An online retailer runs its own warehouse, where pickers lose much of each shift walking between storage racks. It needs a low, battery-driven mobile robot that drives under a rack, lifts it, and carries it to a picking station. In narrow lanes the rack must keep its heading while the robot turns beneath it. At the station any of its four faces must be brought to the picker.

The robot finds its way by code labels on the floor and one under the middle of each rack, and reads both from where it stands when lifting. People cross the lanes, so ISO 3691-4 applies.

The retailer's own fitters repair the robots between shifts with hand tools and a 250 kg hoist. A battery or a drive tyre must be changed within 30 minutes.

The maker is a plate-working and machining shop. It has no press or moulding machine for metre-wide panels, and can set up a whole frame for machining only twice.

| Item | Target or limit |
|---|---|
| Volume | 1,000 a year |
| Payload | 1,000 kg; centre of mass up to 1.2 m above the floor and 50 mm off the rack's middle |
| Rack underside | flat, 315 mm above the floor |
| Rack feet when carried | at least 25 mm clear |
| Rack legs | at the four corners, 920 mm between them |
| Turning circle | at most 1,200 mm |
| Own mass | at most 240 kg |
| Laden speed | at least 1.8 m/s |
| Laden stop from full speed | within 2 m |
| Lifting time | at most 5 s |
| Quarter turn of a rack | at most 4 s |
| Floor | humps and hollows of 12 mm under a wheel; 3% ramps |
| Work between charges | 4 h |
| Charging docks | nominal 50 V; two sprung pins 42 mm apart, 154 mm high, reaching 40 mm |
| Surroundings | indoors, dusty, 5 to 40 °C |

---

### Fitting under the rack and between its legs

The load face is 285 mm high when down and rises 60 mm. That leaves 30 mm under a parked rack and lifts its feet 30 mm.

With 920 mm between the legs, their inner corners lie 650 mm from the rack's middle. A round body 1,090 mm across can therefore turn on the spot with 105 mm to spare. Two flats bring its width to 830 mm, which leaves 45 mm a side on the way in.

The lift raises the rack and about 50 kg of its own parts: 10.3 kN. The wheels move 1,195 kg.

### Three choices that set the layout

| Choice | Option | At the brief's limits | Result |
|---|---|---|---|
| Driven wheels | Fixed, with four casters | a 12 mm hollow leaves a tyre in the air | out |
| | Each on its own spring | braking with 950 N at a friction of 0.6 needs 1.6 kN on each tyre; two such springs would lift the empty robot, which weighs 1.9 kN | out |
| | On a rocker shared with a rear caster | the load itself presses the tyre down | chosen |
| Lift | One central screw | blocks the view of both labels | out |
| | Four corner screws | only 2.6 kN each, but four nuts must stay in step or the rack tilts | out |
| | Two scissor pairs, one lying screw | 22 kN of push, middle free | chosen |
| Wheel motors | In line with the axle | a 94 mm reducer and 136 mm motor reach in to 70 mm from the centre line; the links stand at 85 to 125 mm | out |
| | Along the robot, on right-angle reducers | clear of the links | chosen |

### Tyres that stay loaded

Each rocker pivots 224 mm behind the axle, and its caster touches the floor 166 mm farther back. It swings 3 degrees each way. A hump h tilts rocker against chassis by h × (1/390 + 0.426/554), so 3 degrees follow 15.7 mm. In reverse the casters swing round and the rocker's wheelbase shrinks to 330 mm, which leaves 14.7 mm. A spring adds 330 N at the rocker's nose, for grip when empty.

- **Speed:** 3,000 rpm through 15:1 on a 200 mm tyre gives 2.09 m/s.
- **Ramp:** 3% plus an assumed 2% rolling resistance takes 586 N, or 29 N m a wheel. Each 750 W motor gives 33 N m.
- **Peak:** 95 N m a wheel gives 1.9 kN, or 1.6 m/s². Laden tyres bear about 1.9 kN each, so they grip with 2 × 1.9 × 0.6 = 2.3 kN at rest.
- **Bearings:** the reducer's output is rated for 5 kN radially. The tyre load stays under 3.5 kN even with all the weight on the rockers.

### Lifting from a 25 degree start

The links are 170 mm between pins and rise from 25 to 51 degrees. The worst push is at the bottom: 10.3 kN / tan 25° = 22 kN. On a 10 mm lead at 0.9 efficiency this takes 39 N m at the screw. The motor gives 2.39 × 25 × 0.94 = 56 N m.

The crossbar moves 47 mm. At a steady 15 mm/s of lift a stroke takes 4 s, and the crossbar needs up to 15 × tan 51° = 18.5 mm/s of the 20 that the motor gives. On each side one link crosses between two thinner ones. With the rack centred, its middle bush carries 11 kN / (25 × 15) = 29 MPa.

Four 30 mm posts guide the lift plate and carry its end stops. A current limit holds the screw's thrust under 40 kN, which its bearings can take. At the top, 40 kN × tan 51° × 0.95 pulls on four posts with 11.7 kN each.

### Turning the rack and seeing through the middle

A slewing ring leaves the centre open for one camera looking up and one looking down. Its motor hangs under the lift plate, so no cable turns with the disc. The ratio is 30 × 126/18 = 210, which gives 235 N m and 14 rpm. Even a full 1.25 m square rack has about 260 kg m², so a quarter turn takes 2 × √(1.57/0.9) = 2.6 s.

Rolling resistance adds to the drives' braking; at only 1%, a stop reaches about 1.7 m/s². The rack's weight then shifts 0.9 × 1.7 / 9.81 = 156 mm on the disc. With 50 mm of offset it stays well inside the pad's 325 mm radius.

### A frame cut flat and machined twice

With the rack centred, each lower scissor pivot puts 11 kN × 60 mm = 660 N m into a 12 mm bed. With the drive run onto a stop at its current limit, it is 1.2 kN m. A 15 mm wall takes the screw's thrust. The bed's seats are machined from above, then the thrust wall and the rear wall are bored in line from the rear.

| Pieces | Material | Process, and what it asks |
|---|---|---|
| Frame plates, rockers | S355 | laser-cut, welded; tabs and halving joints locate them |
| Links, crossbar | S355 | cut from thicker plate, faced and bored |
| Pivot blocks and seats | ductile iron | sand-cast with draft, then milled |
| Slide blocks, post feet | C45 | milled or turned |
| Pins, pinion | 16MnCr5 | turned, hardened, ground; pinion teeth hobbed |
| Wheel hub, tyre | cast iron, TPU | cast; tyre moulded into grooves |
| Lift plate, disc | aluminium 6061 | cut and milled |
| Upper shells | ABS | vacuum-formed in two halves, with 3 degrees of draft on the end walls |
| Fascias, side panels | ABS | cut flat; fascias bent hot |
| Skirt; brackets | DC01; mostly aluminium 5052 | laser-cut, rolled or bent |

Motors, reducers, ball screw, rails, slewing ring, casters, lined bushes, battery, drives, scanner and safety controller are bought. Reducers, support bearings and ring are sealed, and the screw has wipers against dust.

### Power, leads and stopping

A 50 V, 39 Ah pack stands in front. The charging contacts sit in the rear window, 25 mm inside the bumper's line. Looms run along both sides on rails, and free loops reach the rockers and the lift plate.

Two stop buttons, two bumper edges and the front scanner feed a safety controller. Resistors take the 2.6 kJ of a laden stop when the pack is full.

### Building and repairing it

1. Weld, machine and coat the frame.
2. Slide in the complete rockers and fit the casters.
3. Fit screw, crossbar and lift motor, then links and posts.
4. Fit electronics and the first leads, then the lift plate with its turning drive.
5. Add ring, remaining looms, fascias, disc, battery, shells and sides.

The battery lifts straight out once the front shell and a clamp are off. A side comes off by four screws from below, with the robot on the hoist by threads in its disc. Before anyone reaches below, two stands must carry it, one under each end of the lift bed. They are welded trestles 400 mm high with tops 340 mm wide, each rated for 250 kg, and a pair comes with the robots for every repair bay. Setting them counts towards the 30 minutes. With its end screw out, the wheel slides off its shaft.

### Check against the brief

| Target | Verdict |
|---|---|
| 1,000 kg | lift met: 14.1 kN against 10.3 kN at the bottom; front casters missed: 8.9 kN in a hard stop against 5.9 kN; frame to be proof-loaded |
| 1.2 m high, 50 mm off | to be tested: front casters should stay down to about 1.7 m/s², against a capped start at 1.0 m/s² |
| Under the rack; feet clear | met: 285 mm; 30 mm on a level floor, but with both front casters in a 12 mm hollow the front feet sink by 12 × 684/554 = 15 mm; the buyer must say whether 25 mm holds there too, which would take a longer stroke |
| Between the legs | met: 830 mm |
| Turning circle | met: 1,090 mm |
| Mass | met: 195 kg; a sum of estimated parts reaches 215 kg |
| Speed | met: 2.09 m/s |
| Stop in 2 m | to be tested: 1.4 m of braking where the tyres hold, plus 0.2 m per 0.1 s of reaction; with the rack 50 mm forward they keep about 2.6 kN together, which at a friction of 0.6 takes 1.7 m, so the scanner's field, set for 1.4 m, must grow |
| Lift; quarter turn | met by calculation: 4 s; 2.6 s |
| Heading kept; labels read | the disc turns back at up to 85°/s, against 32°/s in a spot turn; how closely it follows, and both cameras, to be tested |
| Floor; ramps | drive wheels follow at least 14.7 mm, met; casters over humps and hollows to be tested, but a sharp 12 mm edge holds a standing front caster with 2.2 × 27.5/25.5 = 2.4 kN against 1.2 kN of capped pull, so the buyer must give the slope or the casters must grow; 3% met at the assumed resistance |
| 4 h | to be tested: 1.95 kWh allows 490 W on average |
| Docks | met: 50 V, 42 mm apart, 154 mm high, 25 mm deep |
| Repairs in 30 minutes, 5 to 40 °C, ISO 3691-4 | to be tested; ISO 3691-4 first needs a scanner rated PL d |
| Volume; two machine settings | processes chosen for 1,000 a year; two settings, on a machine with room for the whole frame |

Weak spots I accept, must change or must test:

- A rack 100 mm off centre must not be started at peak torque, and one 50 mm off would then leave only 0.1 m/s² before the front casters lift. The drives therefore cap a start at 60 N m a wheel, which gives 1,195 kg at most 1.0 m/s²; whether that still pulls a laden robot out of a 12 mm hollow has to be tested.
- An off-centre rack loads the scissor sides unequally. How posts, rails and screw share this needs a trial.
- A hard stop on a twisted floor could put 8 kN on one front caster, rated 5.9 kN. With the rack 50 mm forward it is 8 + 9.81 × 50/554 = 8.9 kN. Before release the front pair must give way to casters rated above that; they may need more room under the front decks, which has to be worked out.
- Starting a laden spot turn may need about 235 N m. Rated torque gives 228 N m, so it needs more than that; the capped 60 N m a wheel gives 414 N m.
- Driven onto its stops at the current limit, the lift brings the screw's bearing cap and the post washers to an estimated 310 MPa, against a yield of 355 MPa. Both need a full sum, holes included, before release, and more thickness if it comes out higher.
- There is no scanner behind, so reverse is held to 0.1 m/s. The front one has no stated performance level, while ISO 3691-4 asks for PL d to guard people; a scanner so rated must be chosen and fitted in.
- With neither pack nor dock power the wheel brakes stay shut, and under a rack no hoist can reach the robot's disc. So a portable 50 V, 20 A charger comes with the robots. It runs from the mains and has the docks' two sprung pins for the rear contacts, which feed the robot even when its pack is flat.

The model still has the front casters rated 5.9 kN and lets the wheels start at 95 N m; the 60 N m cap, the stands and the portable charger aren't in it yet.

design.py (build123d, millimetres) builds the pieces and their assembly, and ends with product, the parts list, where each made piece names the folder of its shop programs. Its other words: bodies: what moves as one, the first standing still; joins: how the copies of a body hold; joints: a tree, each at 0 in the pose drawn; stops: copies that meet at the end of a range; loops: pins that close a linkage; couples: gears, screws, belts and cables; rolls: how it runs on the floor; springs: their two ends; order: each copy with the way it comes from, and how far; show: about six seconds of the product at work; along: threaded on before the wire is fixed; carries: the load of its use; yearly: how many are made in a year; spec: the ratings, loads, sizes and flows of such a product; drives: what moves each axis; tools: tool points with their payload; harnesses: wires and cables with their ends, holds and runs, cut to length; tolerances: datums, sizes and fits that matter, by piece. Part 1 of 4:

FILE: design.py
"""Shelf-lifting warehouse robot for 1000 kg: differential drive, scissor lift and turntable. Its front points to -x."""
from math import acos, asin, cos, degrees, pi, radians, sin, tan

from build123d import *


def polar(r, angle):
    return (r * cos(radians(angle)), r * sin(radians(angle)))


def circle_of(d, count, start=0):
    return [polar(d / 2, start + 360 * k / count) for k in range(count)]


def corners(dx, dy, x=0, y=0):
    return [(x + a * dx / 2, y + b * dy / 2) for a in (1, -1) for b in (1, -1)]


SIDES = (1, -1)  # right, left
ENDS = (180, 0)  # front, rear

# Outside
CLEARANCE, HALF_WIDTH, BODY_R, WALL, SEAM = 20, 415, 528, 3, 0.5
SILL_Z, BELT_Z, DECK_Z = 49, 175, 271
CROWN_START, CROWN_R, SHOULDER_R, SHELL_DRAFT, ARCH_BLEND, ARCH_DRAFT = 370, 320, 80, 3, 20, 1
OPENING_R = 308  # the lift rises through it
FASCIA_X, CORNER_R, CORNER_ANGLE, RETURN_R = 242, 30, 50.2, 12
CORNER_FLAT = (HALF_WIDTH - CORNER_R - polar(BODY_R - CORNER_R, CORNER_ANGLE)[1]) / cos(radians(CORNER_ANGLE))
CORNER_X = polar(BODY_R - CORNER_R, CORNER_ANGLE)[0] - CORNER_FLAT * sin(radians(CORNER_ANGLE))
WINDOW_HALF, WINDOW_Z = 7.5, 107
LIGHT_ANGLE, LIGHT_L, LIGHT_Z = 33.5, 192, 158  # its ends slant at 45 degrees
LIGHT_MID = (LIGHT_Z + BELT_Z) / 2
LENS_L, LENS_H, LENS_WALL, LENS_FLANGE, LENS_BOSS_X, LENS_BOSS_Y = 191, 16.4, 2, (204, 29), 508, 86
BUMPER_HALF, BUMPER_R, BUMPER_SCREW_Z, BUMPER_BACK, BUMPER_SLOT, BUMPER_LIP = 49.5, 545, 35.5, 2, 5, 6.5
BUMPER_SCREWS = (-44, -26, -8, 8, 26, 44)
BUMPER_SECTION = [(0, CLEARANCE), (BUMPER_LIP, CLEARANCE), (BUMPER_LIP, 23.5), (BUMPER_SLOT, 23.5), (BUMPER_SLOT, 22), (BUMPER_BACK, 22), (BUMPER_BACK, 42),
                  (BUMPER_SLOT, 42), (BUMPER_SLOT, 40), (BUMPER_LIP, 40), (BUMPER_LIP, 46), (BUMPER_BACK, SILL_Z), (0, SILL_Z)]
SILL_END = CORNER_FLAT + BODY_R * radians(CORNER_ANGLE - BUMPER_HALF) - SEAM  # the sill runs round the corner to the bumper
STOP_AT, WELL_R, WELL_Z, WELL_DRAFT, STOP_HOLE = polar(450, 18), 30, 240, 15, 22.4
REFLECTOR, REFLECTOR_Z = (32, 28), (74, 90)
DISC_D, DISC_Z, DISC_T, DISC_HOLE = 660, 273, 10, 90  # the shells' screws and the battery lie outside its rim
PAD_D, PAD_BORE, PAD_T, PANE_D = 650, 440, 2, 110
EYE_HOLES = circle_of(240, 4, 45)  # M10 for lifting eyes

# Welded chassis
FLOOR, PLATE, THICK, FIT, PILOT_PLAY = 32, 6, 15, 0.2, 0.04
EDGE_BREAK = 0.5  # on cut edges that a hand meets, and as a dowel's lead-in
BASE_R, BASE_Y, RIM_HALF, RIM_TOP = 519, 410, 48, 45
FINGERS, FINGER_HALF, FINGER_TOP = (-35, -15, 15, 35), 1.1, 150  # uprights of the rim that back the fascia
WEB_Y, WEB_X, WEB_TOP, BASE_TAB_X, TAB = 155, 488, 110, 440, 40
WALL_X, WALL_Y, WALL_TOP, WALL_CREST, LAP_Z = 270, 318, 128, 146, 72
THRUST_X, THRUST_TOP, THRUST_TAB_Y, RIB_Y, LEAD_WAY, GROMMET_D = 171, 154, 45, 54, (76, 55), 22
# The bed takes 660 N m from each scissor pivot. The welded chassis is machined in two settings: the seats from above, then, probed from the
# rails' seats, both walls in line from the rear, by a 40 mm quill that passes over the rim and stays behind the rear wall.
BED_X, BED_Y, BED_T, BED_WAIST, BED_FORK_Y = 282, 169, FLOOR - CLEARANCE, (-150, 200), 76
SKIM, RAIL_EDGE, POCKET_R, BED_CLAMPS = 1, 2, 9, corners(220, 110)
CASTER_X, CASTER_Y, CASTER_WELL, CASTER_H = 360, 243, 154, 95
CASTER_D, CASTER_W, CASTER_TRACK, CASTER_TRAIL, CASTER_PLATE, CASTER_HOLES = 75, 28, 38, 30, 7, corners(80, 80)
DECK_T, DECK_END, GUSSET_Y, GUSSET_L = 10, 420, 323, 108
FRONT_DECK, REAR_DECK = CASTER_H + DECK_T, 125
UNIT_X, UNIT_Y, UNIT_HOLES = 340, 250, corners(96, 96)
TRAY_HOLES, CLAMP_HOLES = [(372, 172), (398, 172)], [(385, 172), (405, 172)]
DECK_PILLAR, SIDE_PILLAR, PILLAR_TOP = (300, 178), (160, 328), 265
SHELL_HOLES = [(x, s * y) for x, y in (DECK_PILLAR, SIDE_PILLAR) for s in SIDES]

# Drive units. Each swing arm is a sprung rocker from a drive wheel to a rear caster: a tyre bears 0.7 kN empty and 1.9 kN laden.
# The pivots lie near the casters. With 1000 kg centred 1.2 m high the front casters stay down to 2.15 m/s2, with it 50 mm rearward to 1.7,
# and at rest until it is 245 mm rearward. The swing follows 16 mm of rise or hollow under the drive wheels, a change of grade of 9%.
WHEEL_D, WHEEL_W, HUB_D, TRACK, HUB_L, WHEEL_SHAFT, WHEEL_KEY = 200, 50, 185, 690, 34, 22, 6
AXLE_Z, WHEEL_Y, WHEEL_WAY = WHEEL_D / 2, (TRACK - WHEEL_W) / 2, 184
ARM_Y, ARM_PIVOT, ARM_SWING, ARM_NECK = 300, (224, 84), 3, (55, 105)
ARM_MID, ARM_GAP = ARM_Y + THICK / 2, 5
BOSS_D, BOSS_L, CASTER_PAD_X = 42, 50, 290
SEAT_L, SEAT_HOLES, SEAT_TENON, FOOT_T, SHIM = 24, [(30, 0), (-30, 0)], (76, 3), 14, 1
SEAT_YS = [ARM_MID - s * (SHIM + (BOSS_L + FIT + SEAT_L) / 2) for s in SIDES]
OUTRIGGER_W, OUTRIGGER_END, OUTRIGGER_T, CHANNEL_Y, CHANNEL_W, CHANNEL_Z = 92, 360, 18, 246, SEAT_TENON[0] + 0.1, 48
CHANNEL_R = 11
# A spring on the arm's nose presses the wheel down with 330 N, at 8.5 N/mm. At each end of the swing the nose lands on a buffer, which gives 3 mm more.
SPRING_AT, SPRING_D, SPRING_WIRE, SPRING_COILS, SPRING_FREE = (-80, 268), 48, 4.5, 6, 102
BUFFER_BORE, BUFFER_D, BUFFER_H, ROD_D, ROD_L, ROD_THREAD = 17, 35, 16, 12, 110, (10, 16)
ANCHOR_W, ANCHOR_END, ANCHOR_T, PERCH_W, PERCH_T, SPRING_CAP_T = 50, 290, 12, 56, 10, 4
BUFFER_GAP = (ARM_PIVOT[0] - SPRING_AT[0] + BUFFER_D / 2) * tan(radians(ARM_SWING)) + FIT / 4
PERCH_Z, ROD_TOP = FLOOR + ANCHOR_T + BUFFER_GAP + BUFFER_H, FLOOR + ANCHOR_T + ROD_L
SPRING_L = ROD_TOP - SPRING_CAP_T - PERCH_Z - PERCH_T
# Servo flanges of the 80 and 60 mm frames: square, pilot, bolt circle, shaft, shaft length, body length
MOTOR_750, MOTOR_400 = (80, 70, 90, 19, 35, 136), (60, 50, 70, 14, 30, 112)
# Right-angle reducers: square, pilot, bolt circle, screw, drop to the input axis, reach to the motor's face
WHEEL_GEAR, TURN_GEAR = (90, 80, 100, 6, 88, 85), (60, 50, 70, 5, 80, 60)

# Scissor lift
STROKE, LINK_L, LINK_EYE, PIN_D, PIN_PLAY, BUSH_D = 60, 170, 38, 20, 0.04, 23
CENTRE_D, CENTRE_BUSH_D, TWIN_T = 25, 28, 10  # a lift link crosses between two twin links: 11 kN in double shear, 29 MPa on its bush
LIFT_Z, LIFT_D = 224, 600
LIFT_TOP = LIFT_Z + THICK
CARRIAGE_H, CLEVIS_PIN, CLEVIS_L, CLEVIS_W, CLEVIS_SLOT, CLEVIS_FLANGE, EAR = 30, 30, 56, 40, 16, 8, 18
PIN_H = CARRIAGE_H + CLEVIS_PIN
LOW_PIN, HIGH_PIN, FIXED_X = FLOOR + PIN_H, LIFT_Z - PIN_H, -72
LINK_ANGLE = degrees(asin((HIGH_PIN - LOW_PIN) / LINK_L))
SLIDE_X = FIXED_X + LINK_L * cos(radians(LINK_ANGLE))
CROSS_X, CROSS_Z = (FIXED_X + SLIDE_X) / 2, (LOW_PIN + HIGH_PIN) / 2
LINK_Y, TONGUE_W = 105, CLEVIS_W - 2 * (TWIN_T + FIT)
RAIL_X, RAIL_L, RAIL_HOLES, CARRIAGE_HOLES = 58, 140, [(-60, 0), (0, 0), (60, 0)], corners(40, 53)  # size 20 profile rail
PIVOT_L, PIVOT_HOLES, PIVOT_DOWELS = 100, corners(78, 24), [(39, 0), (-39, 0)]
DOWEL_D, DOWEL_SLOT_L = 8, 10  # a slot lets the distance of two dowels stray by 1 mm either way
BAR_X, BAR_T, BAR_HOLES = SLIDE_X + CLEVIS_L / 2, 30, [(0, 10), (0, -10)]
SCREW_LEAD, NUT_D, NUT_HOLES = 10, 50, [polar(32.5, a + b) for a in (0, 180) for b in (-45, 0, 45)]
HOUSING_X, HOUSING_L, HOUSING_D, HOUSING_FLANGE, HOUSING_HOLES = 167, 37, 74, 112, circle_of(96, 4, 45)
# The cap's spigot nips the outer rings; the laminated shim under its flange is peeled to the measured gap less that nip.
BEARING, BEARING_SUNK, CAP_SHIM, CAP_NIP = (25, 62, 15), 2, 0.5, 0.03
CAP_T = 11  # the cap takes the screw's pull when the lift is driven onto its lower stop
SCREW_X, SCREW_L = HOUSING_X + BEARING_SUNK, 135
LIFT_GEAR_L, LIFT_GEAR_PILOT, LIFT_GEAR_HOLES, LIFT_RATIO = 94, 80, corners(96, 44), 25
POSTS, POST_D, POST_L, POST_FOOT_H, POST_PILOT = corners(464, 236), 30, 238, 40, 9  # a post's end is its pilot in the bed
GUIDE_FLANGE, GUIDE_FLANGE_T, GUIDE_D, GUIDE_L, GUIDE_BUSH, GUIDE_CLEAR = 68, 10, 44, 74, (34, 40), 38
GUIDE_HOLES, WASHER_D, WASHER_T = circle_of(56, 4, 45), 36, 6
OVERRUN = 1  # room to brake in, between the top of the stroke and the upper stop
UPPER_STOP = STROKE + OVERRUN
SKIRT_T, SKIRT_Z, SKIRT_H, SKIRT_HALF, SKIRT_SCREWS = 1.5, 211, 58, 89.8, (-75, 0, 75)

# Turntable
MODULE, RING_TEETH, PINION_TEETH, BACKLASH = 3, 126, 18, 0.15
PINION_X = -MODULE * (RING_TEETH - PINION_TEETH) / 2
RING_D, RING_TRACK, RING_H, RING_STEP = 480, 432, 30, 4
RING_OUTER_HOLES, RING_INNER_HOLES = circle_of(460, 12, 10), circle_of(404, 12)
RING_DOWELS = circle_of(460, 2, 85)  # pressed into the ring; they and the reducer's pilot set the mesh, and their slot runs across its line of centres
PINION_W, PINION_BORE, PINION_KEY = 22, 16, 5
HOME_AT = polar(202, 255)

# Electrics and their brackets; a bent bracket is given by the middle line of its section
SHEET = 2
CAMERA_PATH, CAMERA_W = [(-64, 1), (-41, 1), (-41, 65), (41, 65), (41, 1), (64, 1)], 44
CAMERA_FEET, CAMERA_HOLES, CAMERA_VIEW = corners(24, 112), corners(28, 28), 70
BATTERY, BATTERY_X = (130, 248, 194), -398  # it lifts straight out between load disc and scanner hood
BATTERY_TOP = FLOOR + SHEET + BATTERY[2]
PAN_HALF, CLAMP_HALF = ((size + SHEET + 1) / 2 for size in BATTERY[:2])
PAN_PATH, PAN_W, PAN_HOLES = [(-PAN_HALF, 25), (-PAN_HALF, 1), (PAN_HALF, 1), (PAN_HALF, 25)], 282, corners(90, 266)
CLAMP_X, CLAMP_W = (CLAMP_HOLES[0][0] + CLAMP_HOLES[1][0]) / 2, 36
CUSHION, CUSHION_GAP = (30, 230, 6), 4  # foam, squeezed by a third
CLAMP_H = BATTERY_TOP + CUSHION_GAP + SHEET / 2 - FRONT_DECK
CLAMP_PATH = [(-182, 1), (-CLAMP_HALF, 1), (-CLAMP_HALF, CLAMP_H), (CLAMP_HALF, CLAMP_H), (CLAMP_HALF, 1), (182, 1)]
TRAY_X, TRAY_W, TRAY_H = 378, 124, 23
TRAY_PATH = [(-182, 1), (-154, 1), (-154, TRAY_H - 1), (154, TRAY_H - 1), (154, 1), (182, 1)]
TRAY_TOP = REAR_DECK + TRAY_H
# A side comes off by four screws from below, and its wheel then slides off the shaft
FRAME_FOOT, FRAME_Y, FRAME_SCREW_Y = 391, HALF_WIDTH - WALL - SHEET / 2, 399
FRAME_PATH, RETURN_PATH = ([(FRAME_FOOT, 1), (FRAME_Y, 1), (FRAME_Y, high)] for high in (190, 135))
FRAME_L, FRAME_HOLES = 478, [(x, FRAME_SCREW_Y) for x in (-220, -105, 105, 220)]
RETURN_X, RETURN_L, RETURN_HOLES = 277, 60, [(x, FRAME_SCREW_Y) for x in (-18, 18)]
CABLE_RAIL, CABLE_RAIL_Y, CABLE_RAIL_Z, CABLE_RAIL_T = (400, 108), 282, 172, 3
TIE_X, LANES, LANE_W, HOOD_TIES = (-180, -90, 0, 90, 180), (246, 267, 300), 21, [(52, 141), (-52, 141)]
WEB_TIES, WALL_TIES = [(1, -463), (1, -160), (1, 447), (1, 460), (1, 473), (1, 484), (-1, 476), (-1, 450), (-1, 464)], (-246, -280)  # side, x; y
WALL_CLIP_Y, DECK_TIE = -312, (408, -240)
PILLAR_TIES, TIE_BRIDGE, LUG_T = [(1, 165), (1, 220), (1, 238), (2, 220), (3, 228), (4, 228), (1, 198), (2, 242)], 5, 1  # pillar, z
SCANNER_X, SCANNER_Z, SCANNER_HOLES, FIELD_AT = -470, 104, [(20, 14), (-20, 14)], (-26, -12)
HOOD_W, HOOD_H, HOOD_WING, HOOD_WING_H, HOOD_STEM, HOOD_FOOT, HOOD_FEET = 152, 148, 45, 80, 130, 30, [(-18, 50), (-18, -50)]
HOOD_PATH = [(-HOOD_FOOT, 1), (1, 1), (1, HOOD_H)]
HOOD_WING_PATH = [(-HOOD_WING, -HOOD_W / 2), (1, -HOOD_W / 2), (1, HOOD_W / 2), (-HOOD_WING, HOOD_W / 2)]
PANEL_X, PANEL, PANEL_Z, CONTACT_Y, CONTACT_Z = 508, (180, 86, 6), 143, 21, 154
BUTTONS = [(56, z) for z in (164, 142, 120)]  # power, start, brake release
BREAKER_AT, BREAKER, BREAKER_SLOT, BREAKER_HOLES = (-51, 152), (38, 63.5, 47), (16, 38), [(0, 26), (0, -26)]
BREAKER_STUDS = corners(-BREAKER[0] / 2, 44)  # the pack's pole, then the dock's
STAY_W, STAY_Y, STAY_TOP, STAY_HOLES = 20, 81, 141, [(0, 113), (0, 133)]
BOARD_T, LIGHT_BOARD_T, BOARD_LIFT = 1.6, 2, 10
POWER_BOARD, CONTROL_BOARD, LIGHT_BOARD = (110, 110), (110, 170), (182, 20)
CONTROL_Y, CONTROL_HOLES = 35, corners(100, 160) + [(50, 0), (-50, 0)]
CONTACTOR_AT, CONTACTOR_HOLES = (-150, -245), [(31, 0), (-31, 0)]
SAFETY_Y, SAFETY_HOLES = -103, [(50, 0), (-50, 0)]
RESISTORS, RESISTOR, RESISTOR_HOLES = [(376, s * 112) for s in SIDES], (135, 60, 30), [(75, 0), (-75, 0)]
TIE_MOUNT_AT = (-142, 105)
# A limit sensor switches as the crossbar's leading edge reaches its middle: 0.4 above the lift's lower stop and 0.2 under the top of its stroke.
# The slot of its plate lets it be set 5 mm either way.
PUSH = SLIDE_X - FIXED_X - LINK_L * cos(asin((HIGH_PIN - LOW_PIN + STROKE) / LINK_L))
LIMIT_EARLY, LIMIT_Y, LIMIT_SET = 0.2, 26, 5
LIMITS = [(BAR_X + BAR_T - LIMIT_EARLY, LIMIT_Y), (BAR_X - PUSH + LIMIT_EARLY, LIMIT_Y)]
SENSOR_H, SENSOR_TAIL_H, SENSOR_HOLES = 7, 3.5, [(0, -10), (0, -19)]
SENSOR_PLATE, SENSOR_PLATE_SCREWS = (40, 52, 3), [(9, 18), (-9, 18)]


# Features that many pieces share; each works inside a BuildPart
CUT = Mode.SUBTRACT


def block(x0, x1, y0, y1, z0, z1, mode=Mode.ADD):
    with Locations(((x0 + x1) / 2, (y0 + y1) / 2, (z0 + z1) / 2)):
        Box(abs(x1 - x0), abs(y1 - y0), abs(z1 - z0), mode=mode)


def boss(d, z0, z1, at=((0, 0),), plane=Plane.XY, mode=Mode.ADD):
    with Locations(*[plane.location * Pos(x, y, (z0 + z1) / 2) for x, y in at]):
        Cylinder(d / 2, abs(z1 - z0), mode=mode)


def holes(d, z0, z1, at=((0, 0),), plane=Plane.XY):
    boss(d, z0, z1, at, plane, CUT)


def countersinks(d, z, at=((0, 0),), plane=Plane.XY):
    with Locations(*[plane.location * Pos(x, y, z - d / 8) for x, y in at]):
        Cone(d / 4, d / 2, d / 4, mode=CUT)


def outline(points, plane=Plane.XY):
    return plane * Face(Wire.make_polygon([(*p, 0) for p in points]))


def turned(profile, mode=Mode.ADD):
    """Revolves a profile of (diameter, z) about z."""
    revolve(outline([(d / 2, z) for d, z in profile], Plane.XZ), Axis.Z, mode=mode)


def sector(profile, middle, half, mode=Mode.ADD):
    """Revolves a profile of (radius, z) through half degrees to each side of middle."""
    revolve(outline(profile, Plane.XZ).rotate(Axis.Z, middle - half), Axis.Z, 2 * half, mode=mode)


def box_profile(a0, a1, b0, b1):
    return [(a0, b0), (a1, b0), (a1, b1), (a0, b1)]


def slanted(length, height, z=0):
    """A strip of this mean length whose ends lean outward at 45 degrees."""
    return [(s * (length + t * height) / 2, z + t * height / 2) for s, t in ((-1, -1), (1, -1), (1, 1), (-1, 1))]


def pocket(x0, x1, y0, y1, z0, z1, radius=POCKET_R):
    with BuildSketch(Plane.XY.offset(z0)) as floor:
        with Locations(((x0 + x1) / 2, (y0 + y1) / 2)):
            RectangleRounded(abs(x1 - x0), abs(y1 - y0), radius)
    extrude(floor.sketch, z1 - z0, mode=CUT)


def dowel_slot(dowels):
    """The outline of a slot at the second dowel that points at the first."""
    first, second = (Vector(place) for place in dowels)
    return Plane(second, first - second, (0, 0, 1)) * SlotOverall(DOWEL_SLOT_L, DOWEL_D + PILOT_PLAY).face()


def dowel_seats(dowels, depth):
    """A reamed hole that places a piece and a slot that clocks it, with their lead-ins, from z = 0 down."""
    slot = dowel_slot(dowels)
    mouth = Face(slot.outer_wire().offset_2d(EDGE_BREAK))
    with BuildPart() as p:
        extrude(slot, depth, (0, 0, -1))
        extrude(mouth, -EDGE_BREAK, taper=45)
        boss(DOWEL_D, -depth, 0, dowels[:1])
        with Locations((*dowels[0], -EDGE_BREAK / 2)):
            Cone(DOWEL_D / 2, DOWEL_D / 2 + EDGE_BREAK, EDGE_BREAK)
    return p.part


def radial(angle):
    return Plane((0, 0, 0), x_dir=(*polar(1, angle + 90), 0), z_dir=(*polar(1, angle), 0))


def bent(path, width, plane=Plane.YZ):
    """Sheet bent along a middle line, with an inside radius of one thickness."""
    with BuildSketch(plane) as section:
        with BuildLine():
            FilletPolyline(*path, radius=1.5 * SHEET)
        trace(line_width=SHEET)
    extrude(section.sketch, width / 2, both=True)


def keyway_depth(bore, key):
    return bore / 2 + key / 2 - 0.2  # DIN 6885


def toothed(teeth, inner_r, outer_r, thinner):
    """The outline of an involute wheel of 20 degrees, with a tooth on +x."""
    pitch_r = MODULE * teeth / 2
    base_r = pitch_r * cos(radians(20))
    roll = lambda r: tan(acos(base_r / r)) - acos(base_r / r)
    half = lambda r: degrees((pi * MODULE / 2 - thinner) / (2 * pitch_r) + roll(pitch_r) - roll(max(r, base_r)))
    start = max(inner_r, base_r)
    radii = [start + (outer_r - start) * f for f in (0, 0.15, 0.4, 0.7, 1)]
    edges = []
    for a in (360 * k / teeth for k in range(teeth)):
        for s in SIDES:
            edges.append(Edge.make_spline([Vector(polar(r, a + s * half(r))) for r in radii]))
            if inner_r < start:
                edges.append(Edge.make_line(polar(inner_r, a + s * half(start)), polar(start, a + s * half(start))))
        edges.append(Edge.make_three_point_arc(*(polar(outer_r, a + s * half(outer_r)) for s in (-1, 0, 1))))
        edges.append(Edge.make_three_point_arc(*(polar(inner_r, a + b) for b in (half(start), 180 / teeth, 360 / teeth - half(start)))))
    return Face(Wire(edges))


def around(places, pattern):
    return [(x + u, y + v) for x, y in places for u, v in pattern]


def both_sides(x, y):
    return [(x, y), (x, -y)]


# Chassis
BASE_TAPS = {
    4: around([CONTACTOR_AT], [p[::-1] for p in CONTACTOR_HOLES]) + around(RESISTORS, RESISTOR_HOLES) + around([(SCANNER_X, 0)], HOOD_FEET),
    5: around([(BATTERY_X, 0)], PAN_HOLES),
    6: corners(2 * SIDE_PILLAR[0], 2 * SIDE_PILLAR[1]),
}
COVER_HOLES = [p for hole in FRAME_HOLES + around([(RETURN_X, 0), (-RETURN_X, 0)], RETURN_HOLES) for p in both_sides(*hole)]
OUTRIGGER_TAPS = around([(0, y) for y in SEAT_YS], SEAT_HOLES)
RAIL_SCREWS, PIVOT_SCREWS, PIVOT_PINS = (around(both_sides(x, LINK_Y), pattern) for x, pattern in ((RAIL_X, RAIL_HOLES), (FIXED_X, PIVOT_HOLES), (FIXED_X, PIVOT_DOWELS)))
BED_TAPS = {3: around(LIMITS, SENSOR_PLATE_SCREWS), 4: CAMERA_FEET, 5: RAIL_SCREWS, 6: around(POSTS, GUIDE_HOLES), 8: PIVOT_SCREWS}
RAIL_W, POST_SEAT = 20, GUIDE_FLANGE + 1
# x from and to, y from and to, depth; a rail lies against the inner edge of its seat
BED_SEATS = [(x - length / 2 - 10, x + length / 2 + 10, s * y0, s * y1, depth) for s in SIDES for x, length, y0, y1, depth in (
    (FIXED_X, PIVOT_L, LINK_Y - CLEVIS_W / 2 - 1, LINK_Y + CLEVIS_W / 2 + 1, SKIM), (RAIL_X, RAIL_L, LINK_Y - RAIL_W / 2, LINK_Y + RAIL_W / 2 + 4, RAIL_EDGE))]
DECK_TAPS = {4: around([(UNIT_X, UNIT_Y)], UNIT_HOLES), 5: TRAY_HOLES, 6: [DECK_PILLAR]}
CASTER_TAPS = {8: around([(CASTER_X, CASTER_Y)], CASTER_HOLES)}
CASTER_DECK_TAPS, ANCHOR_TAPS = DECK_TAPS | CASTER_TAPS | {5: CLAMP_HOLES}, {ROD_THREAD[0]: [(0, SPRING_AT[1])]}


def bed_outline():
    """An H, whose four ends carry the guide posts."""
    front, rear = BED_WAIST
    half = [(rear, BED_FORK_Y), (BED_X, BED_FORK_Y), (BED_X, BED_Y), (-BED_X, BED_Y), (-BED_X, BED_FORK_Y), (front, BED_FORK_Y)]
    with BuildSketch(mode=Mode.PRIVATE) as s:
        Polygon(*half, *[(x, -y) for x, y in half[::-1]], align=None)
        fillet(s.vertices(), PLATE)
    return s.sketch


def tab_slots(dx, dy, places, thickness):
    for x, y in places:
        block(x - dx / 2 - FIT, x + dx / 2 + FIT, y - dy / 2 - FIT, y + dy / 2 + FIT, 0, thickness, CUT)


def base_outline():
    with BuildSketch(mode=Mode.PRIVATE) as s:
        Circle(BASE_R)
        Rectangle(3 * BASE_R, 2 * BASE_Y, mode=Mode.INTERSECT)
        with Locations(*both_sides(0, BASE_Y)):  # open to the side, so that a wheel slides off its shaft
            RectangleRounded(WHEEL_WAY, 2 * (BASE_Y - ARM_Y + 3), 8, mode=CUT)
        with Locations(*corners(2 * CASTER_X, 2 * CASTER_Y)):
            Circle(CASTER_WELL / 2, mode=CUT)
        with Locations((BATTERY_X, 0)):
            RectangleRounded(BATTERY[0] - 30, BATTERY[1] - 30, 20, mode=CUT)
    return s.sketch


def make_base_plate():
    plan, bed = base_outline(), offset(bed_outline(), FIT)
    with BuildPart() as p:
        extrude(plan, PLATE)
        chamfer(p.edges().group_by(Axis.Z)[-1], EDGE_BREAK)
        tab_slots(TAB, PLATE, corners(2 * BASE_TAB_X, 2 * WEB_Y + PLATE), PLATE)
        holes(10, 0, PLATE, [p for x, y in OUTRIGGER_TAPS for p in both_sides(ARM_PIVOT[0] + x, y)])  # run-out for the outriggers' taps
        holes(ROD_D, 0, PLATE, both_sides(*SPRING_AT))
        for size, at in BASE_TAPS.items():
            holes(size, 0, PLATE, at)
        chamfer(p.edges().group_by(Axis.Z)[0], EDGE_BREAK)
        holes(5.5, 0, PLATE, COVER_HOLES)
        extrude(bed, PLATE, (0, 0, 1), mode=CUT)
    return p.part


def make_lift_bed():
    plan = bed_outline()
    with BuildPart() as p:
        extrude(plan, BED_T)
        holes(10, 0, BED_T, BED_CLAMPS)
        tab_slots(THICK, TAB, both_sides(THRUST_X + THICK / 2, THRUST_TAB_Y), BED_T)
        for *sides, depth in BED_SEATS:
            pocket(*sides, BED_T - depth, BED_T)
        holes(POST_SEAT, BED_T - SKIM, BED_T, POSTS)
        holes(POST_D + PILOT_PLAY, 0, BED_T, POSTS)
        holes(CAMERA_VIEW, 0, BED_T)
        for size, at in BED_TAPS.items():
            holes(size, 0, BED_T, at)
        holes(DOWEL_D, 0, BED_T, PIVOT_PINS)
        chamfer(p.edges().group_by(Axis.Z)[0], EDGE_BREAK)
    return p.part


def make_web():
    with BuildPart() as p:
        block(-WEB_X, WEB_X, FLOOR, WEB_TOP, 0, PLATE)
        block(WALL_X + PLATE + FIT, DECK_END, WEB_TOP, REAR_DECK - PLATE, 0, PLATE)
        block(-DECK_END - FIT, -WALL_X, CASTER_H, WEB_TOP, 0, PLATE, CUT)
        for x in (BASE_TAB_X, -BASE_TAB_X):
            block(x - TAB / 2, x + TAB / 2, FLOOR - PLATE + 1, FLOOR, 0, PLATE)
        for s in SIDES:  # halving joints for the cross walls
            block(s * (WALL_X - FIT), s * (WALL_X + PLATE + FIT), LAP_Z, WEB_TOP, 0, PLATE, CUT)
        holes(40, 0, PLATE, [(x, 66) for x in range(-385, 441, 55) if abs(abs(x) - WALL_X) > 40 and abs(x - ARM_PIVOT[0]) > 60 and abs(x - SPRING_AT[0]) > 40])
    return p.part


def cross_wall():
    block(-WALL_Y, WALL_Y, FLOOR, WALL_TOP, 0, PLATE)
    for s in SIDES:
        block(s * (WEB_Y - FIT), s * (WEB_Y + PLATE + FIT), FLOOR, LAP_Z + FIT, 0, PLATE, CUT)


def make_front_wall():
    with BuildPart() as p:
        cross_wall()
        holes(46, 0, PLATE, [(s * y, 64) for s in SIDES for y in (205, 268)])
        with BuildSketch():
            with Locations((0, 78)):
                SlotOverall(220, 44)
        extrude(amount=PLATE, mode=CUT)
        for s in SIDES:  # ends for the gussets
            block(s * WALL_Y, s * (GUSSET_Y + 2 * PLATE), FLOOR, WALL_TOP, 0, PLATE)
    return p.part


def make_rear_wall():
    with BuildPart() as p:
        cross_wall()
        extrude(outline([(-82, WALL_TOP), (82, WALL_TOP), (64, WALL_CREST), (-64, WALL_CREST)]), PLATE)
        for s in SIDES:  # ways for the swing arms
            block(s * (ARM_Y - 3), s * WALL_Y, ARM_NECK[0] - ARM_GAP, ARM_NECK[1] + ARM_GAP, 0, PLATE, CUT)
        holes(LIFT_GEAR_PILOT, 0, PLATE, [(0, LOW_PIN)])
        holes(6, 0, PLATE, around([(0, LOW_PIN)], LIFT_GEAR_HOLES))
        holes(GROMMET_D, 0, PLATE, [LEAD_WAY])  # way for the limit sensors' leads
    return p.part


HOUSING_SEAT, THRUST_HOLE = HOUSING_FLANGE + 2, 10  # the seat is back-faced through the bore; the bolts' holes, drilled before welding, have 1 mm to spare


def make_thrust_wall():
    half, low, top = WEB_Y, FLOOR - LOW_PIN, THRUST_TOP - LOW_PIN
    with BuildPart() as p:
        extrude(outline([(-half, low), (half, low), (half, WEB_TOP - LOW_PIN), (60, top), (-60, top), (-half, WEB_TOP - LOW_PIN)]), THICK)
        for s in SIDES:
            block(s * THRUST_TAB_Y - TAB / 2, s * THRUST_TAB_Y + TAB / 2, low - BED_T + 3, low, 0, THICK)
        holes(HOUSING_SEAT, THICK - SKIM, THICK)
        holes(HOUSING_D, 0, THICK)
        holes(THRUST_HOLE, 0, THICK, HOUSING_HOLES)
        holes(GROMMET_D, 0, THICK, [(-LEAD_WAY[0], LEAD_WAY[1] - LOW_PIN)])  # way for the limit sensors' leads
    return p.part


def make_outrigger():
    """Carries a rocker's 3.4 kN in to the web and the rear wall; its channel sets both pivot seats in line."""
    with BuildPart() as p:
        block(-OUTRIGGER_W / 2, OUTRIGGER_W / 2, WEB_Y + PLATE, OUTRIGGER_END, 0, OUTRIGGER_T)
        pocket(-CHANNEL_W / 2, CHANNEL_W / 2, CHANNEL_Y, BASE_Y, CHANNEL_Z - FLOOR, OUTRIGGER_T, CHANNEL_R)
        holes(8, 0, OUTRIGGER_T, OUTRIGGER_TAPS)
    return p.part


def make_spring_anchor():
    """Holds a spring's rod, and leads the buffers' blows in to the web and the bed."""
    with BuildPart() as p:
        block(-ANCHOR_W / 2, ANCHOR_W / 2, WEB_Y + PLATE, ANCHOR_END, 0, ANCHOR_T)
        fillet(p.edges().filter_by(Axis.Z).group_by(Axis.Y)[-1], PLATE)
        for size, at in ANCHOR_TAPS.items():
            holes(size, 0, ANCHOR_T, at)
    return p.part


def deck(points, thickness, window, taps):
    with BuildPart() as p:
        extrude(outline(points), thickness)
        holes(60, 0, thickness, [window])
        for size, at in taps.items():
            holes(size, 0, thickness, at)
    return p.part


def deck_outline(corner_x, y1):
    x0, y0 = WALL_X + PLATE, WEB_Y - PLATE
    return [(x0, y0), (DECK_END, y0), (DECK_END, 290), (corner_x, y1), (x0, y1)]


def make_caster_deck():
    return deck(deck_outline(386, GUSSET_Y + 2 * PLATE), DECK_T, (CASTER_X, CASTER_Y), CASTER_DECK_TAPS)


def make_drive_deck():
    return deck(deck_outline(404, 308), PLATE, (UNIT_X, UNIT_Y), DECK_TAPS)


def stiffener(length, height):
    with BuildPart() as p:
        block(0, length, 0, height, 0, PLATE)
        holes(40, 0, PLATE, [(length / 2, height / 2)])
    return p.part


def make_gusset():
    return stiffener(GUSSET_L, CASTER_H - FLOOR)


def make_thrust_rib():
    return stiffener(WALL_X - THRUST_X - THICK, WALL_TOP - FLOOR)


def make_rim():
    with BuildPart() as p:
        sector(box_profile(BASE_R, BASE_R + PLATE, FLOOR - PLATE, RIM_TOP), 0, RIM_HALF)
        for a in FINGERS:
            sector(box_profile(BASE_R, BASE_R + PLATE, RIM_TOP, FINGER_TOP), a, FINGER_HALF)
        for a in BUMPER_SCREWS:
            holes(4, BASE_R - 1, BODY_R, [(0, BUMPER_SCREW_Z)], radial(a))
        holes(7, BASE_R - 1, BODY_R, [(0, BUMPER_SCREW_Z)], radial(0))
    return p.part


# Drive units
ARM_EYE = (ARM_PIVOT[0], ARM_PIVOT[1] - AXLE_Z)


def make_swing_arm():
    _, pilot, circle, *_ = WHEEL_GEAR
    low, high, seat = (z - AXLE_Z for z in (*ARM_NECK, CASTER_H))
    tail, end = CASTER_D + 1 - AXLE_Z, CASTER_X + 30  # the caster swivels under the tail
    nose, chin, brow = SPRING_AT[0] - PERCH_W / 2 - 6, PERCH_Z - 8 - AXLE_Z, PERCH_Z + PERCH_T + 8 - AXLE_Z
    with BuildPart() as p:
        with BuildSketch() as s:
            Polygon((nose, chin), (-48, -52), (52, -52), (85, low), (305, low), (335, tail), (end, tail), (end, high), (266, high), (52, 52), (-52, 52), (-52, 6),
                    (nose, brow), align=None)
            fillet(s.vertices().filter_by_position(Axis.X, nose + 1, CASTER_X), 14)
            fillet(s.vertices().group_by(Axis.X)[0], PLATE)
        extrude(amount=THICK)
        block(CASTER_PAD_X, end, seat, high, 0, THICK, CUT)
        holes(pilot, 0, THICK)
        countersinks(pilot + 1, THICK)
        holes(6.6, 0, THICK, circle_of(circle, 4, 45))
        holes(BOSS_D + FIT, 0, THICK, [ARM_EYE])
    return p.part


def make_spring_perch():
    with BuildPart() as p:
        block(-PERCH_W / 2, PERCH_W / 2, -PERCH_W / 2, ARM_Y - SPRING_AT[1], 0, PERCH_T)
        fillet(p.edges().filter_by(Axis.Z).group_by(Axis.Y)[0], 20)
        holes(BUFFER_BORE, 0, PERCH_T)
    return p.part


def make_wheel_spring():
    return ring(SPRING_D - 2 * SPRING_WIRE, SPRING_D, SPRING_L)


SPRING_CAP_BORE, SPRING_CAP_D, SPRING_CAP_L = ROD_D + FIT, BUFFER_D + 1, SPRING_CAP_T + SPRING_L - BUFFER_H - BUFFER_GAP
SPRING_CAP = [(SPRING_CAP_D - 1, SPRING_CAP_L), (SPRING_CAP_D, SPRING_CAP_L - 0.5), (SPRING_CAP_D, SPRING_CAP_T), (SPRING_D, SPRING_CAP_T)]


def make_spring_cap():
    with BuildPart() as p:
        turned([*SPRING_CAP, (SPRING_D, 0), (SPRING_CAP_BORE, 0), (SPRING_CAP_BORE, SPRING_CAP_L)])
    return p.part


def make_pivot_boss():
    bore = CENTRE_BUSH_D
    with BuildPart() as p:
        turned([(bore + 1, 0), (BOSS_D, 0), (BOSS_D, BOSS_L), (bore + 1, BOSS_L), (bore, BOSS_L - 0.5), (bore, 0.5)])
    return p.part


def make_caster_pad():
    x0, x1, y0, y1, edge = CASTER_X - 50, CASTER_X + 50, CASTER_Y - 50, CASTER_Y + 50, ARM_Y + THICK + 8
    return deck([(x0, y0), (x1, y0), (x1, y1), (x1 - 18, edge), (CASTER_PAD_X, edge), (CASTER_PAD_X, y1)], DECK_T, (CASTER_X, CASTER_Y), CASTER_TAPS)


SEAT_W, SEAT_BOSS, SEAT_AXIS = 80, 42, ARM_PIVOT[1] - CHANNEL_Z
CAST_DRAFT, CAST_STOCK, SPOT_FACE = 1.5, 2.5, 15


def cast_pedestal(foot, head, width, top):
    """A foot with an upright head, drafted both ways from a parting at y = 0."""
    half = [(foot / 2, -CAST_STOCK), (foot / 2, FOOT_T + 2), (head / 2, FOOT_T + 2), (head / 2, top)]
    with BuildSketch(Plane.XZ) as s:
        Polygon(*half, *[(-x, z) for x, z in half[::-1]], align=None)
        fillet(s.vertices().group_by(Axis.Y)[-1], 14)
        fillet(s.vertices().group_by(Axis.Y)[1], 3)
    extrude(s.sketch, width / 2, both=True, taper=CAST_DRAFT)


def pedestal(foot, head, width, top, screws, tapped=False):
    cast_pedestal(foot, head, width, top)
    block(-foot, foot, -width, width, -2 * CAST_STOCK, 0, CUT)
    holes(8 if tapped else 9, 0, top, screws)
    if not tapped:
        holes(SPOT_FACE, FOOT_T, top, screws)


def pin_hole(d, width, z):
    holes(d, -width / 2, width / 2, [(0, z)], Plane.XZ)
    countersinks(d + 1, width / 2, [(0, z)], Plane.XZ)


def make_pivot_seat():
    length, high = SEAT_TENON
    with BuildPart() as p:
        pedestal(SEAT_W, SEAT_BOSS, SEAT_L, SEAT_AXIS + SEAT_BOSS / 2, SEAT_HOLES)
        for s in SIDES:
            block(s * length / 2, s * SEAT_W, -SEAT_L, SEAT_L, 0, high, CUT)
        pin_hole(CENTRE_D, SEAT_L, SEAT_AXIS)
    return p.part


# All pins are a push fit, kept by their head and a circlip
PIN_HEAD, PIN_TIP = 3, 3
GROOVE_D, GROOVE_W = {PIN_D: 19, CENTRE_D: 23.9}, 1.3  # for DIN 471 circlips
EAR_T = (CLEVIS_W - CLEVIS_SLOT) / 2
LINK_GRIP, PIVOT_GRIP = CLEVIS_W + SHIM + FIT, BOSS_L + 2 * (SHIM + SEAT_L + FIT)


def headed_pin(size, grip):
    d, head, tip = size - PIN_PLAY, size + 3 * PIN_HEAD, grip + GROOVE_W + PIN_TIP
    with BuildPart() as p:
        turned([(0, -PIN_HEAD), (head, -PIN_HEAD), (head, 0), (d, 0), (d, grip), (GROOVE_D[size], grip),
                (GROOVE_D[size], tip - PIN_TIP), (d, tip - PIN_TIP), (d, tip - 1), (d - 2, tip), (0, tip)])
    return p.part


def make_pivot_shaft():
    return headed_pin(CENTRE_D, PIVOT_GRIP)


HUB_INNER_DISH, HUB_OUTER_DISH, HUB_FILLET = [(46, 0), (49, 19), (167, 19), (170, 0)], [(170, WHEEL_W), (167, 28), (47, 28), (46, HUB_L)], 4
# The rim is grit-blasted and primed for bonding; the tyre also keys into two grooves round it and eight flutes across it
KEY_DEPTH, HUB_GROOVES, HUB_GROOVE_W, FLUTE_D = 2, (12, 38), 6, 20
FLUTES, PULLER_HOLES = circle_of(HUB_D - 2 * KEY_DEPTH + FLUTE_D + 1, 8, 22.5), circle_of(90, 4)


def keyed_rim():
    with BuildPart(mode=Mode.PRIVATE) as p:
        boss(HUB_D, 0, WHEEL_W)
        for z in HUB_GROOVES:
            turned(box_profile(HUB_D - 2 * KEY_DEPTH, WHEEL_D, z - HUB_GROOVE_W / 2, z + HUB_GROOVE_W / 2), CUT)
        holes(FLUTE_D, 0, WHEEL_W, FLUTES)
    return p.part


def make_wheel_hub():
    profile = [(WHEEL_SHAFT + 1, 0), *HUB_INNER_DISH, (WHEEL_D, 0), (WHEEL_D, WHEEL_W), *HUB_OUTER_DISH, (WHEEL_SHAFT, HUB_L), (WHEEL_SHAFT, 0.5)]
    with BuildPart() as p:
        with BuildSketch(Plane.XZ) as s:
            Polygon(*[(d / 2, z) for d, z in profile], align=None)
            fillet(s.vertices().filter_by_position(Axis.Y, 10, 30), HUB_FILLET)
        revolve(axis=Axis.Z)
        add(keyed_rim(), mode=Mode.INTERSECT)
        holes(8, 0, WHEEL_W, PULLER_HOLES)
        block(0, keyway_depth(WHEEL_SHAFT, WHEEL_KEY), -WHEEL_KEY / 2, WHEEL_KEY / 2, 0, HUB_L, CUT)
    return p.part


def make_tyre():
    with BuildPart() as p:
        with BuildSketch(Plane.XZ):
            with BuildLine():
                tread = ThreePointArc((WHEEL_D / 2 - 1.5, 0), (WHEEL_D / 2, WHEEL_W / 2), (WHEEL_D / 2 - 1.5, WHEEL_W))
                Polyline(tread @ 1, (0, WHEEL_W), (0, 0), tread @ 0)
            make_face()
        revolve(axis=Axis.Z)
        add(keyed_rim(), mode=CUT)
    return p.part


def ring(bore, d, length):
    with BuildPart() as p:
        turned(box_profile(bore, d, 0, length))
    return p.part


def make_end_washer():
    return ring(8.5, WASHER_D, WASHER_T)


# Lift
LINK_HOLES = [(-LINK_L / 2, 0), (LINK_L / 2, 0)]


def link(thickness):
    """Faced on both sides."""
    with BuildPart() as p:
        with BuildSketch() as s:
            SlotCenterToCenter(LINK_L, LINK_EYE)
            Polygon((-56, LINK_EYE / 2), (-56, -LINK_EYE / 2), (-30, -28), (30, -28), (56, -LINK_EYE / 2), (56, LINK_EYE / 2), (30, 28), (-30, 28), align=None)
            fillet(s.vertices().filter_by_position(Axis.X, -60, 60), 20)
        extrude(amount=thickness)
        holes(BUSH_D, 0, thickness, LINK_HOLES)
        countersinks(BUSH_D + 1, thickness, LINK_HOLES)
        holes(CENTRE_BUSH_D, 0, thickness)
        countersinks(CENTRE_BUSH_D + 1, thickness)
    return p.part


def make_lift_link():
    return link(THICK)


def make_twin_link():
    return link(TWIN_T)


def make_link_pin():
    return headed_pin(PIN_D, LINK_GRIP)


def make_centre_pin():
    return headed_pin(CENTRE_D, LINK_GRIP)


SLOT_DEPTH = EAR + LINK_EYE / 2 + 2


def fork(pin_z):
    top = pin_z + EAR
    mouth = [(CLEVIS_SLOT / 2, top - SLOT_DEPTH), (CLEVIS_SLOT / 2, top - 1), (CLEVIS_SLOT / 2 + 1, top)]
    extrude(outline(mouth + [(-y, z) for y, z in mouth[::-1]], Plane.YZ), CLEVIS_L / 2, both=True, mode=CUT)
    pin_hole(PIN_D, CLEVIS_W, pin_z)


def make_pivot_clevis():
    with BuildPart() as p:
        pedestal(PIVOT_L, CLEVIS_L, CLEVIS_W, PIN_H + SKIM + EAR, PIVOT_HOLES)
        fork(PIN_H + SKIM)
        holes(DOWEL_D, 0, PIN_H, PIVOT_DOWELS)
    return p.part


def make_pivot_block():
    top, seats = PIN_H + EAR, mirror(dowel_seats(PIVOT_DOWELS, PIN_H), Plane.XY)
    with BuildPart() as p:
        pedestal(PIVOT_L, CLEVIS_L, CLEVIS_W, top, PIVOT_HOLES, tapped=True)
        for s in SIDES:
            block(-CLEVIS_L, CLEVIS_L, s * TONGUE_W / 2, s * CLEVIS_W, top - SLOT_DEPTH, top, CUT)
        pin_hole(PIN_D, TONGUE_W, PIN_H)
        add(seats, mode=CUT)
    return p.part


CARRIAGE_W, BAR_TAP_DEPTH, BLOCK_PIN = 64, 12, CLEVIS_PIN + RAIL_EDGE


def slider(width, pin_z):
    block(-CLEVIS_L / 2, CLEVIS_L / 2, -CARRIAGE_W / 2, CARRIAGE_W / 2, 0, CLEVIS_FLANGE)
    block(-CLEVIS_L / 2, CLEVIS_L / 2, -width / 2, width / 2, 0, pin_z + EAR)
    holes(6.6, 0, CLEVIS_FLANGE, CARRIAGE_HOLES)


def make_slide_clevis():
    with BuildPart() as p:
        slider(CLEVIS_W, CLEVIS_PIN)
        fork(CLEVIS_PIN)
    return p.part


def make_slide_block():
    with BuildPart() as p:
        slider(TONGUE_W, BLOCK_PIN)
        pin_hole(PIN_D, TONGUE_W, BLOCK_PIN)
        holes(8, CLEVIS_L / 2 - BAR_TAP_DEPTH, CLEVIS_L / 2, around([(0, BLOCK_PIN)], BAR_HOLES), Plane.YZ)
        holes(6.8, CLEVIS_L / 2 - BAR_TAP_DEPTH - 3.5, CLEVIS_L / 2, around([(0, BLOCK_PIN)], BAR_HOLES), Plane.YZ)
    return p.part


BAR_H, BAR_END_H, BAR_SCREWS = 96, 40, around([(LINK_Y, 0), (-LINK_Y, 0)], BAR_HOLES)


def make_crossbar():
    half = [(45, -BAR_H / 2), (LINK_Y - 30, -BAR_END_H / 2 - 4), (LINK_Y + 14, -BAR_END_H / 2)]
    half += [(x, -y) for x, y in half[::-1]]
    with BuildPart() as p:
        with BuildSketch() as s:
            Polygon(*half, *[(-x, -y) for x, y in half], align=None)
            fillet(s.vertices(), 6)
        extrude(amount=BAR_T)
        holes(NUT_D, 0, BAR_T)
        countersinks(NUT_D + 1, BAR_T)
        holes(6, 0, BAR_T, NUT_HOLES)
        holes(9, 0, BAR_T, BAR_SCREWS)
    return p.part


BEARING_LIP, HOUSING_FLANGE_T, HOUSING_DEPTH = 54, THRUST_X + SKIM - HOUSING_X, BEARING_SUNK + 2 * BEARING[2]
SPIGOT_D, CAP_L = BEARING[1] - FIT, CAP_T + CAP_SHIM + BEARING_SUNK + CAP_NIP
CAP_SPIGOT = [(SPIGOT_D - 1, CAP_L), (SPIGOT_D, CAP_L - 0.5), (SPIGOT_D, CAP_T)]

def make_bearing_housing():
    flange, d, seat = HOUSING_FLANGE_T, HOUSING_D - PILOT_PLAY, BEARING[1]
    with BuildPart() as p:
        turned([(seat + 1, 0), (HOUSING_FLANGE, 0), (HOUSING_FLANGE, flange), (d, flange), (d, HOUSING_L - 1), (d - 2, HOUSING_L),
                (BEARING_LIP, HOUSING_L), (BEARING_LIP, HOUSING_DEPTH), (seat, HOUSING_DEPTH), (seat, 0.5)])
        holes(9, 0, flange, HOUSING_HOLES)
    return p.part


def make_bearing_cap():
    with BuildPart() as p:
        turned([*CAP_SPIGOT, (HOUSING_FLANGE, CAP_T), (HOUSING_FLANGE, 0), (BEARING_LIP, 0), (BEARING_LIP, CAP_L)])
        holes(9, 0, CAP_T, HOUSING_HOLES)
    return p.part


def make_cap_shim():
    """Laminated stock of 0.025 foils."""
    with BuildPart() as p:
        turned(box_profile(BEARING[1] + 1, HOUSING_FLANGE, 0, CAP_SHIM))
        holes(9, 0, CAP_SHIM, HOUSING_HOLES)
    return p.part


POST_TAP, POST_LEAD = 16, 2  # the foot end has a shallow lead-in for the press


def make_guide_post():
    with BuildPart() as p:
        turned([(0, 0), (POST_D - 1, 0), (POST_D, POST_LEAD), (POST_D, POST_L - 1), (POST_D - 2, POST_L), (0, POST_L)])
        holes(8, POST_L - POST_TAP, POST_L)
        holes(6.8, POST_L - POST_TAP - 4, POST_L)
    return p.part


FOOT_BORE = POST_D - 0.07  # bored H7, it presses on the h6 post and holds it down against the upper stop


def make_post_foot():
    with BuildPart() as p:
        turned([(FOOT_BORE, 0), (GUIDE_FLANGE, 0), (GUIDE_FLANGE, GUIDE_FLANGE_T), (GUIDE_D, GUIDE_FLANGE_T), (GUIDE_D, POST_FOOT_H),
                (FOOT_BORE + 1, POST_FOOT_H), (FOOT_BORE, POST_FOOT_H - 0.5)])
        holes(6.6, 0, GUIDE_FLANGE_T, GUIDE_HOLES)
    return p.part


POST_Z = FLOOR - SKIM - POST_PILOT
GUIDE_LEDGE = LIFT_Z + UPPER_STOP - POST_Z - POST_L  # it meets the post's washer as the lift's upper stop
SLEEVE_D, SLEEVE_WALL, SLEEVE_L = 38, 3.5, LIFT_Z - GUIDE_L - FLOOR + SKIM - POST_FOOT_H


def make_guide_housing():
    seat, depth = GUIDE_BUSH
    with BuildPart() as p:
        turned([(GUIDE_CLEAR, 0), (GUIDE_FLANGE, 0), (GUIDE_FLANGE, GUIDE_FLANGE_T), (GUIDE_D, GUIDE_FLANGE_T), (GUIDE_D, GUIDE_L),
                (seat + 1, GUIDE_L), (seat, GUIDE_L - 0.5), (seat, GUIDE_L - depth), (POST_D + 1, GUIDE_L - depth),
                (POST_D + 1, GUIDE_LEDGE), (GUIDE_CLEAR, GUIDE_LEDGE)])
        holes(6, 0, GUIDE_FLANGE_T, GUIDE_HOLES)
    return p.part


def make_stop_sleeve():
    return ring(SLEEVE_D - 2 * SLEEVE_WALL, SLEEVE_D, SLEEVE_L)


# The lift plate is laid on the pinned scissors and screwed from above. Guide housings and top rails find their own places, and are tightened last.
LIFT_TAPS = {4: CAMERA_FEET, 8: RING_OUTER_HOLES}
LIFT_COUNTERBORES, COUNTERBORE = around(POSTS, GUIDE_HOLES) + RAIL_SCREWS, (11, 6.5)
TURN_GEAR_HOLES = around([(PINION_X, 0)], circle_of(TURN_GEAR[2], 4, 45))
SKIRT_TAP = 10


def make_lift_plate():
    seats = dowel_seats(RING_DOWELS, THICK)
    with BuildPart() as p:
        turned(box_profile(CAMERA_VIEW, LIFT_D, 0, THICK))
        holes(GUIDE_CLEAR, 0, THICK, POSTS)
        holes(100, 0, THICK, [(135, 0)])  # reaches the ball nut's grease nipple
        holes(TURN_GEAR[1], 0, THICK, [(PINION_X, 0)])
        holes(5.5, 0, THICK, TURN_GEAR_HOLES)
        holes(9, 0, THICK, PIVOT_SCREWS)
        holes(6.6, 0, THICK, LIFT_COUNTERBORES)
        holes(COUNTERBORE[0], THICK - COUNTERBORE[1], THICK, LIFT_COUNTERBORES)
        for size, at in LIFT_TAPS.items():
            holes(size, 0, THICK, at)
        holes(8, 0, THICK, [HOME_AT])
        holes(DOWEL_D, 0, THICK, PIVOT_PINS)
        with Locations((0, 0, THICK)):
            add(seats, mode=CUT)
        for a in (end + a for end in ENDS for a in SKIRT_SCREWS):
            holes(4, LIFT_D / 2 - SKIRT_TAP, LIFT_D / 2 + 1, [(0, THICK / 2)], radial(a))
            holes(3.3, LIFT_D / 2 - SKIRT_TAP - 3, LIFT_D / 2, [(0, THICK / 2)], radial(a))
    return p.part


def make_skirt():
    with BuildPart() as p:
        sector(box_profile(LIFT_D / 2, LIFT_D / 2 + SKIRT_T, SKIRT_Z, SKIRT_Z + SKIRT_H), 0, SKIRT_HALF)
        for a in SKIRT_SCREWS:
            holes(4.5, LIFT_D / 2 - 1, OPENING_R, [(0, LIFT_Z + THICK / 2)], radial(a))
    return p.part


# Turntable
def make_pinion():
    r = MODULE * PINION_TEETH / 2
    with BuildPart() as p:
        extrude(toothed(PINION_TEETH, r - 1.25 * MODULE, r + MODULE, BACKLASH), PINION_W, (0, 0, 1))
        holes(PINION_BORE, 0, PINION_W)
        countersinks(PINION_BORE + 1, PINION_W)
        block(0, keyway_depth(PINION_BORE, PINION_KEY), -PINION_KEY / 2, PINION_KEY / 2, 0, PINION_W, CUT)
    return p.part


DISC_CHAMFER, SINK_M8 = 2, 17.92  # head of ISO 10642


def make_load_disc():
    with BuildPart() as p:
        turned([(DISC_HOLE, 0), (DISC_D, 0), (DISC_D, DISC_T - DISC_CHAMFER), (DISC_D - 2 * DISC_CHAMFER, DISC_T), (DISC_HOLE, DISC_T)])
        holes(10, 0, DISC_T, EYE_HOLES)
        chamfer(p.edges().group_by(Axis.Z)[0], EDGE_BREAK)
        chamfer(p.edges().group_by(Axis.Z)[-1].sort_by(SortBy.RADIUS)[:-1], EDGE_BREAK)
        holes(9, 0, DISC_T, RING_INNER_HOLES)
        countersinks(SINK_M8, DISC_T, RING_INNER_HOLES)
    return p.part


def make_camera_window():
    return ring(0, PANE_D, WALL)


def make_friction_pad():
    return ring(PAD_BORE, PAD_D, PAD_T)


# Covers
def dome_profile(inset, bottom):
    """Half the dome's section, inset from its outer face: flat deck, crown, shoulder and drafted wall."""
    wall_r = lambda z: BODY_R + SEAM - inset - (z - BELT_Z) * tan(radians(SHELL_DRAFT))
    with BuildSketch(Plane.XZ) as s:
        with Locations((CROWN_START, DECK_Z - CROWN_R)):
            Circle(CROWN_R - inset)
        Polygon(*box_profile(0, CROWN_START, 0, DECK_Z - inset), align=None)
        Polygon((0, bottom), (wall_r(bottom), bottom), (wall_r(DISC_Z), DISC_Z), (0, DISC_Z), align=None, mode=Mode.INTERSECT)
        fillet(s.vertices().filter_by_position(Axis.Y, BELT_Z + 10, DECK_Z - 10), SHOULDER_R - inset)
    return s.sketch


def dome(inset, bottom):
    """The solid dome with the blends over the side arches and the stop button's well."""
    side = [(HALF_WIDTH + SEAM - inset + (DECK_Z - z) * tan(radians(ARCH_DRAFT)), z) for z in (bottom, DISC_Z)]
    floor, r = WELL_Z - inset, WELL_R + inset * tan(radians(45 - WELL_DRAFT / 2))
    with BuildPart() as well:
        turned([(0, floor), (2 * r, floor), (2 * (r + 50 * tan(radians(WELL_DRAFT))), floor + 50), (0, floor + 50)])
        fillet(well.edges().filter_by(GeomType.CIRCLE).sort_by(Axis.Z)[0], 2 + inset)
    with BuildPart() as p:
        revolve(dome_profile(inset, bottom).rotate(Axis.Z, 180), Axis.Z)
        with Locations(STOP_AT):
            add(well.part, mode=CUT)
        fillet(p.edges(Select.NEW), 7 - inset)
        for s in SIDES:
            extrude(outline([(s * y, z) for y, z in side + [(BUMPER_R, DISC_Z), (BUMPER_R, bottom)]], Plane.YZ.offset(-BUMPER_R)), 2 * BUMPER_R, (1, 0, 0), mode=CUT)
            fillet(p.faces().sort_by(Axis.Y)[-(s > 0)].edges().filter_by_position(Axis.Z, bottom + 1, DISC_Z), ARCH_BLEND - inset)
    return p.part


def make_shell():
    with BuildPart() as p:
        add(dome(0, BELT_Z - 5))
        add(dome(WALL, BELT_Z - 10), mode=CUT)
        block(SEAM, BUMPER_R, WALL + FIT - HALF_WIDTH, HALF_WIDTH - WALL - FIT, BELT_Z + SEAM, DISC_Z, Mode.INTERSECT)
        holes(2 * OPENING_R, BELT_Z, DISC_Z)
        holes(STOP_HOLE, BELT_Z, DISC_Z, [STOP_AT])
        holes(7, BELT_Z, DISC_Z, SHELL_HOLES)
    return p.part
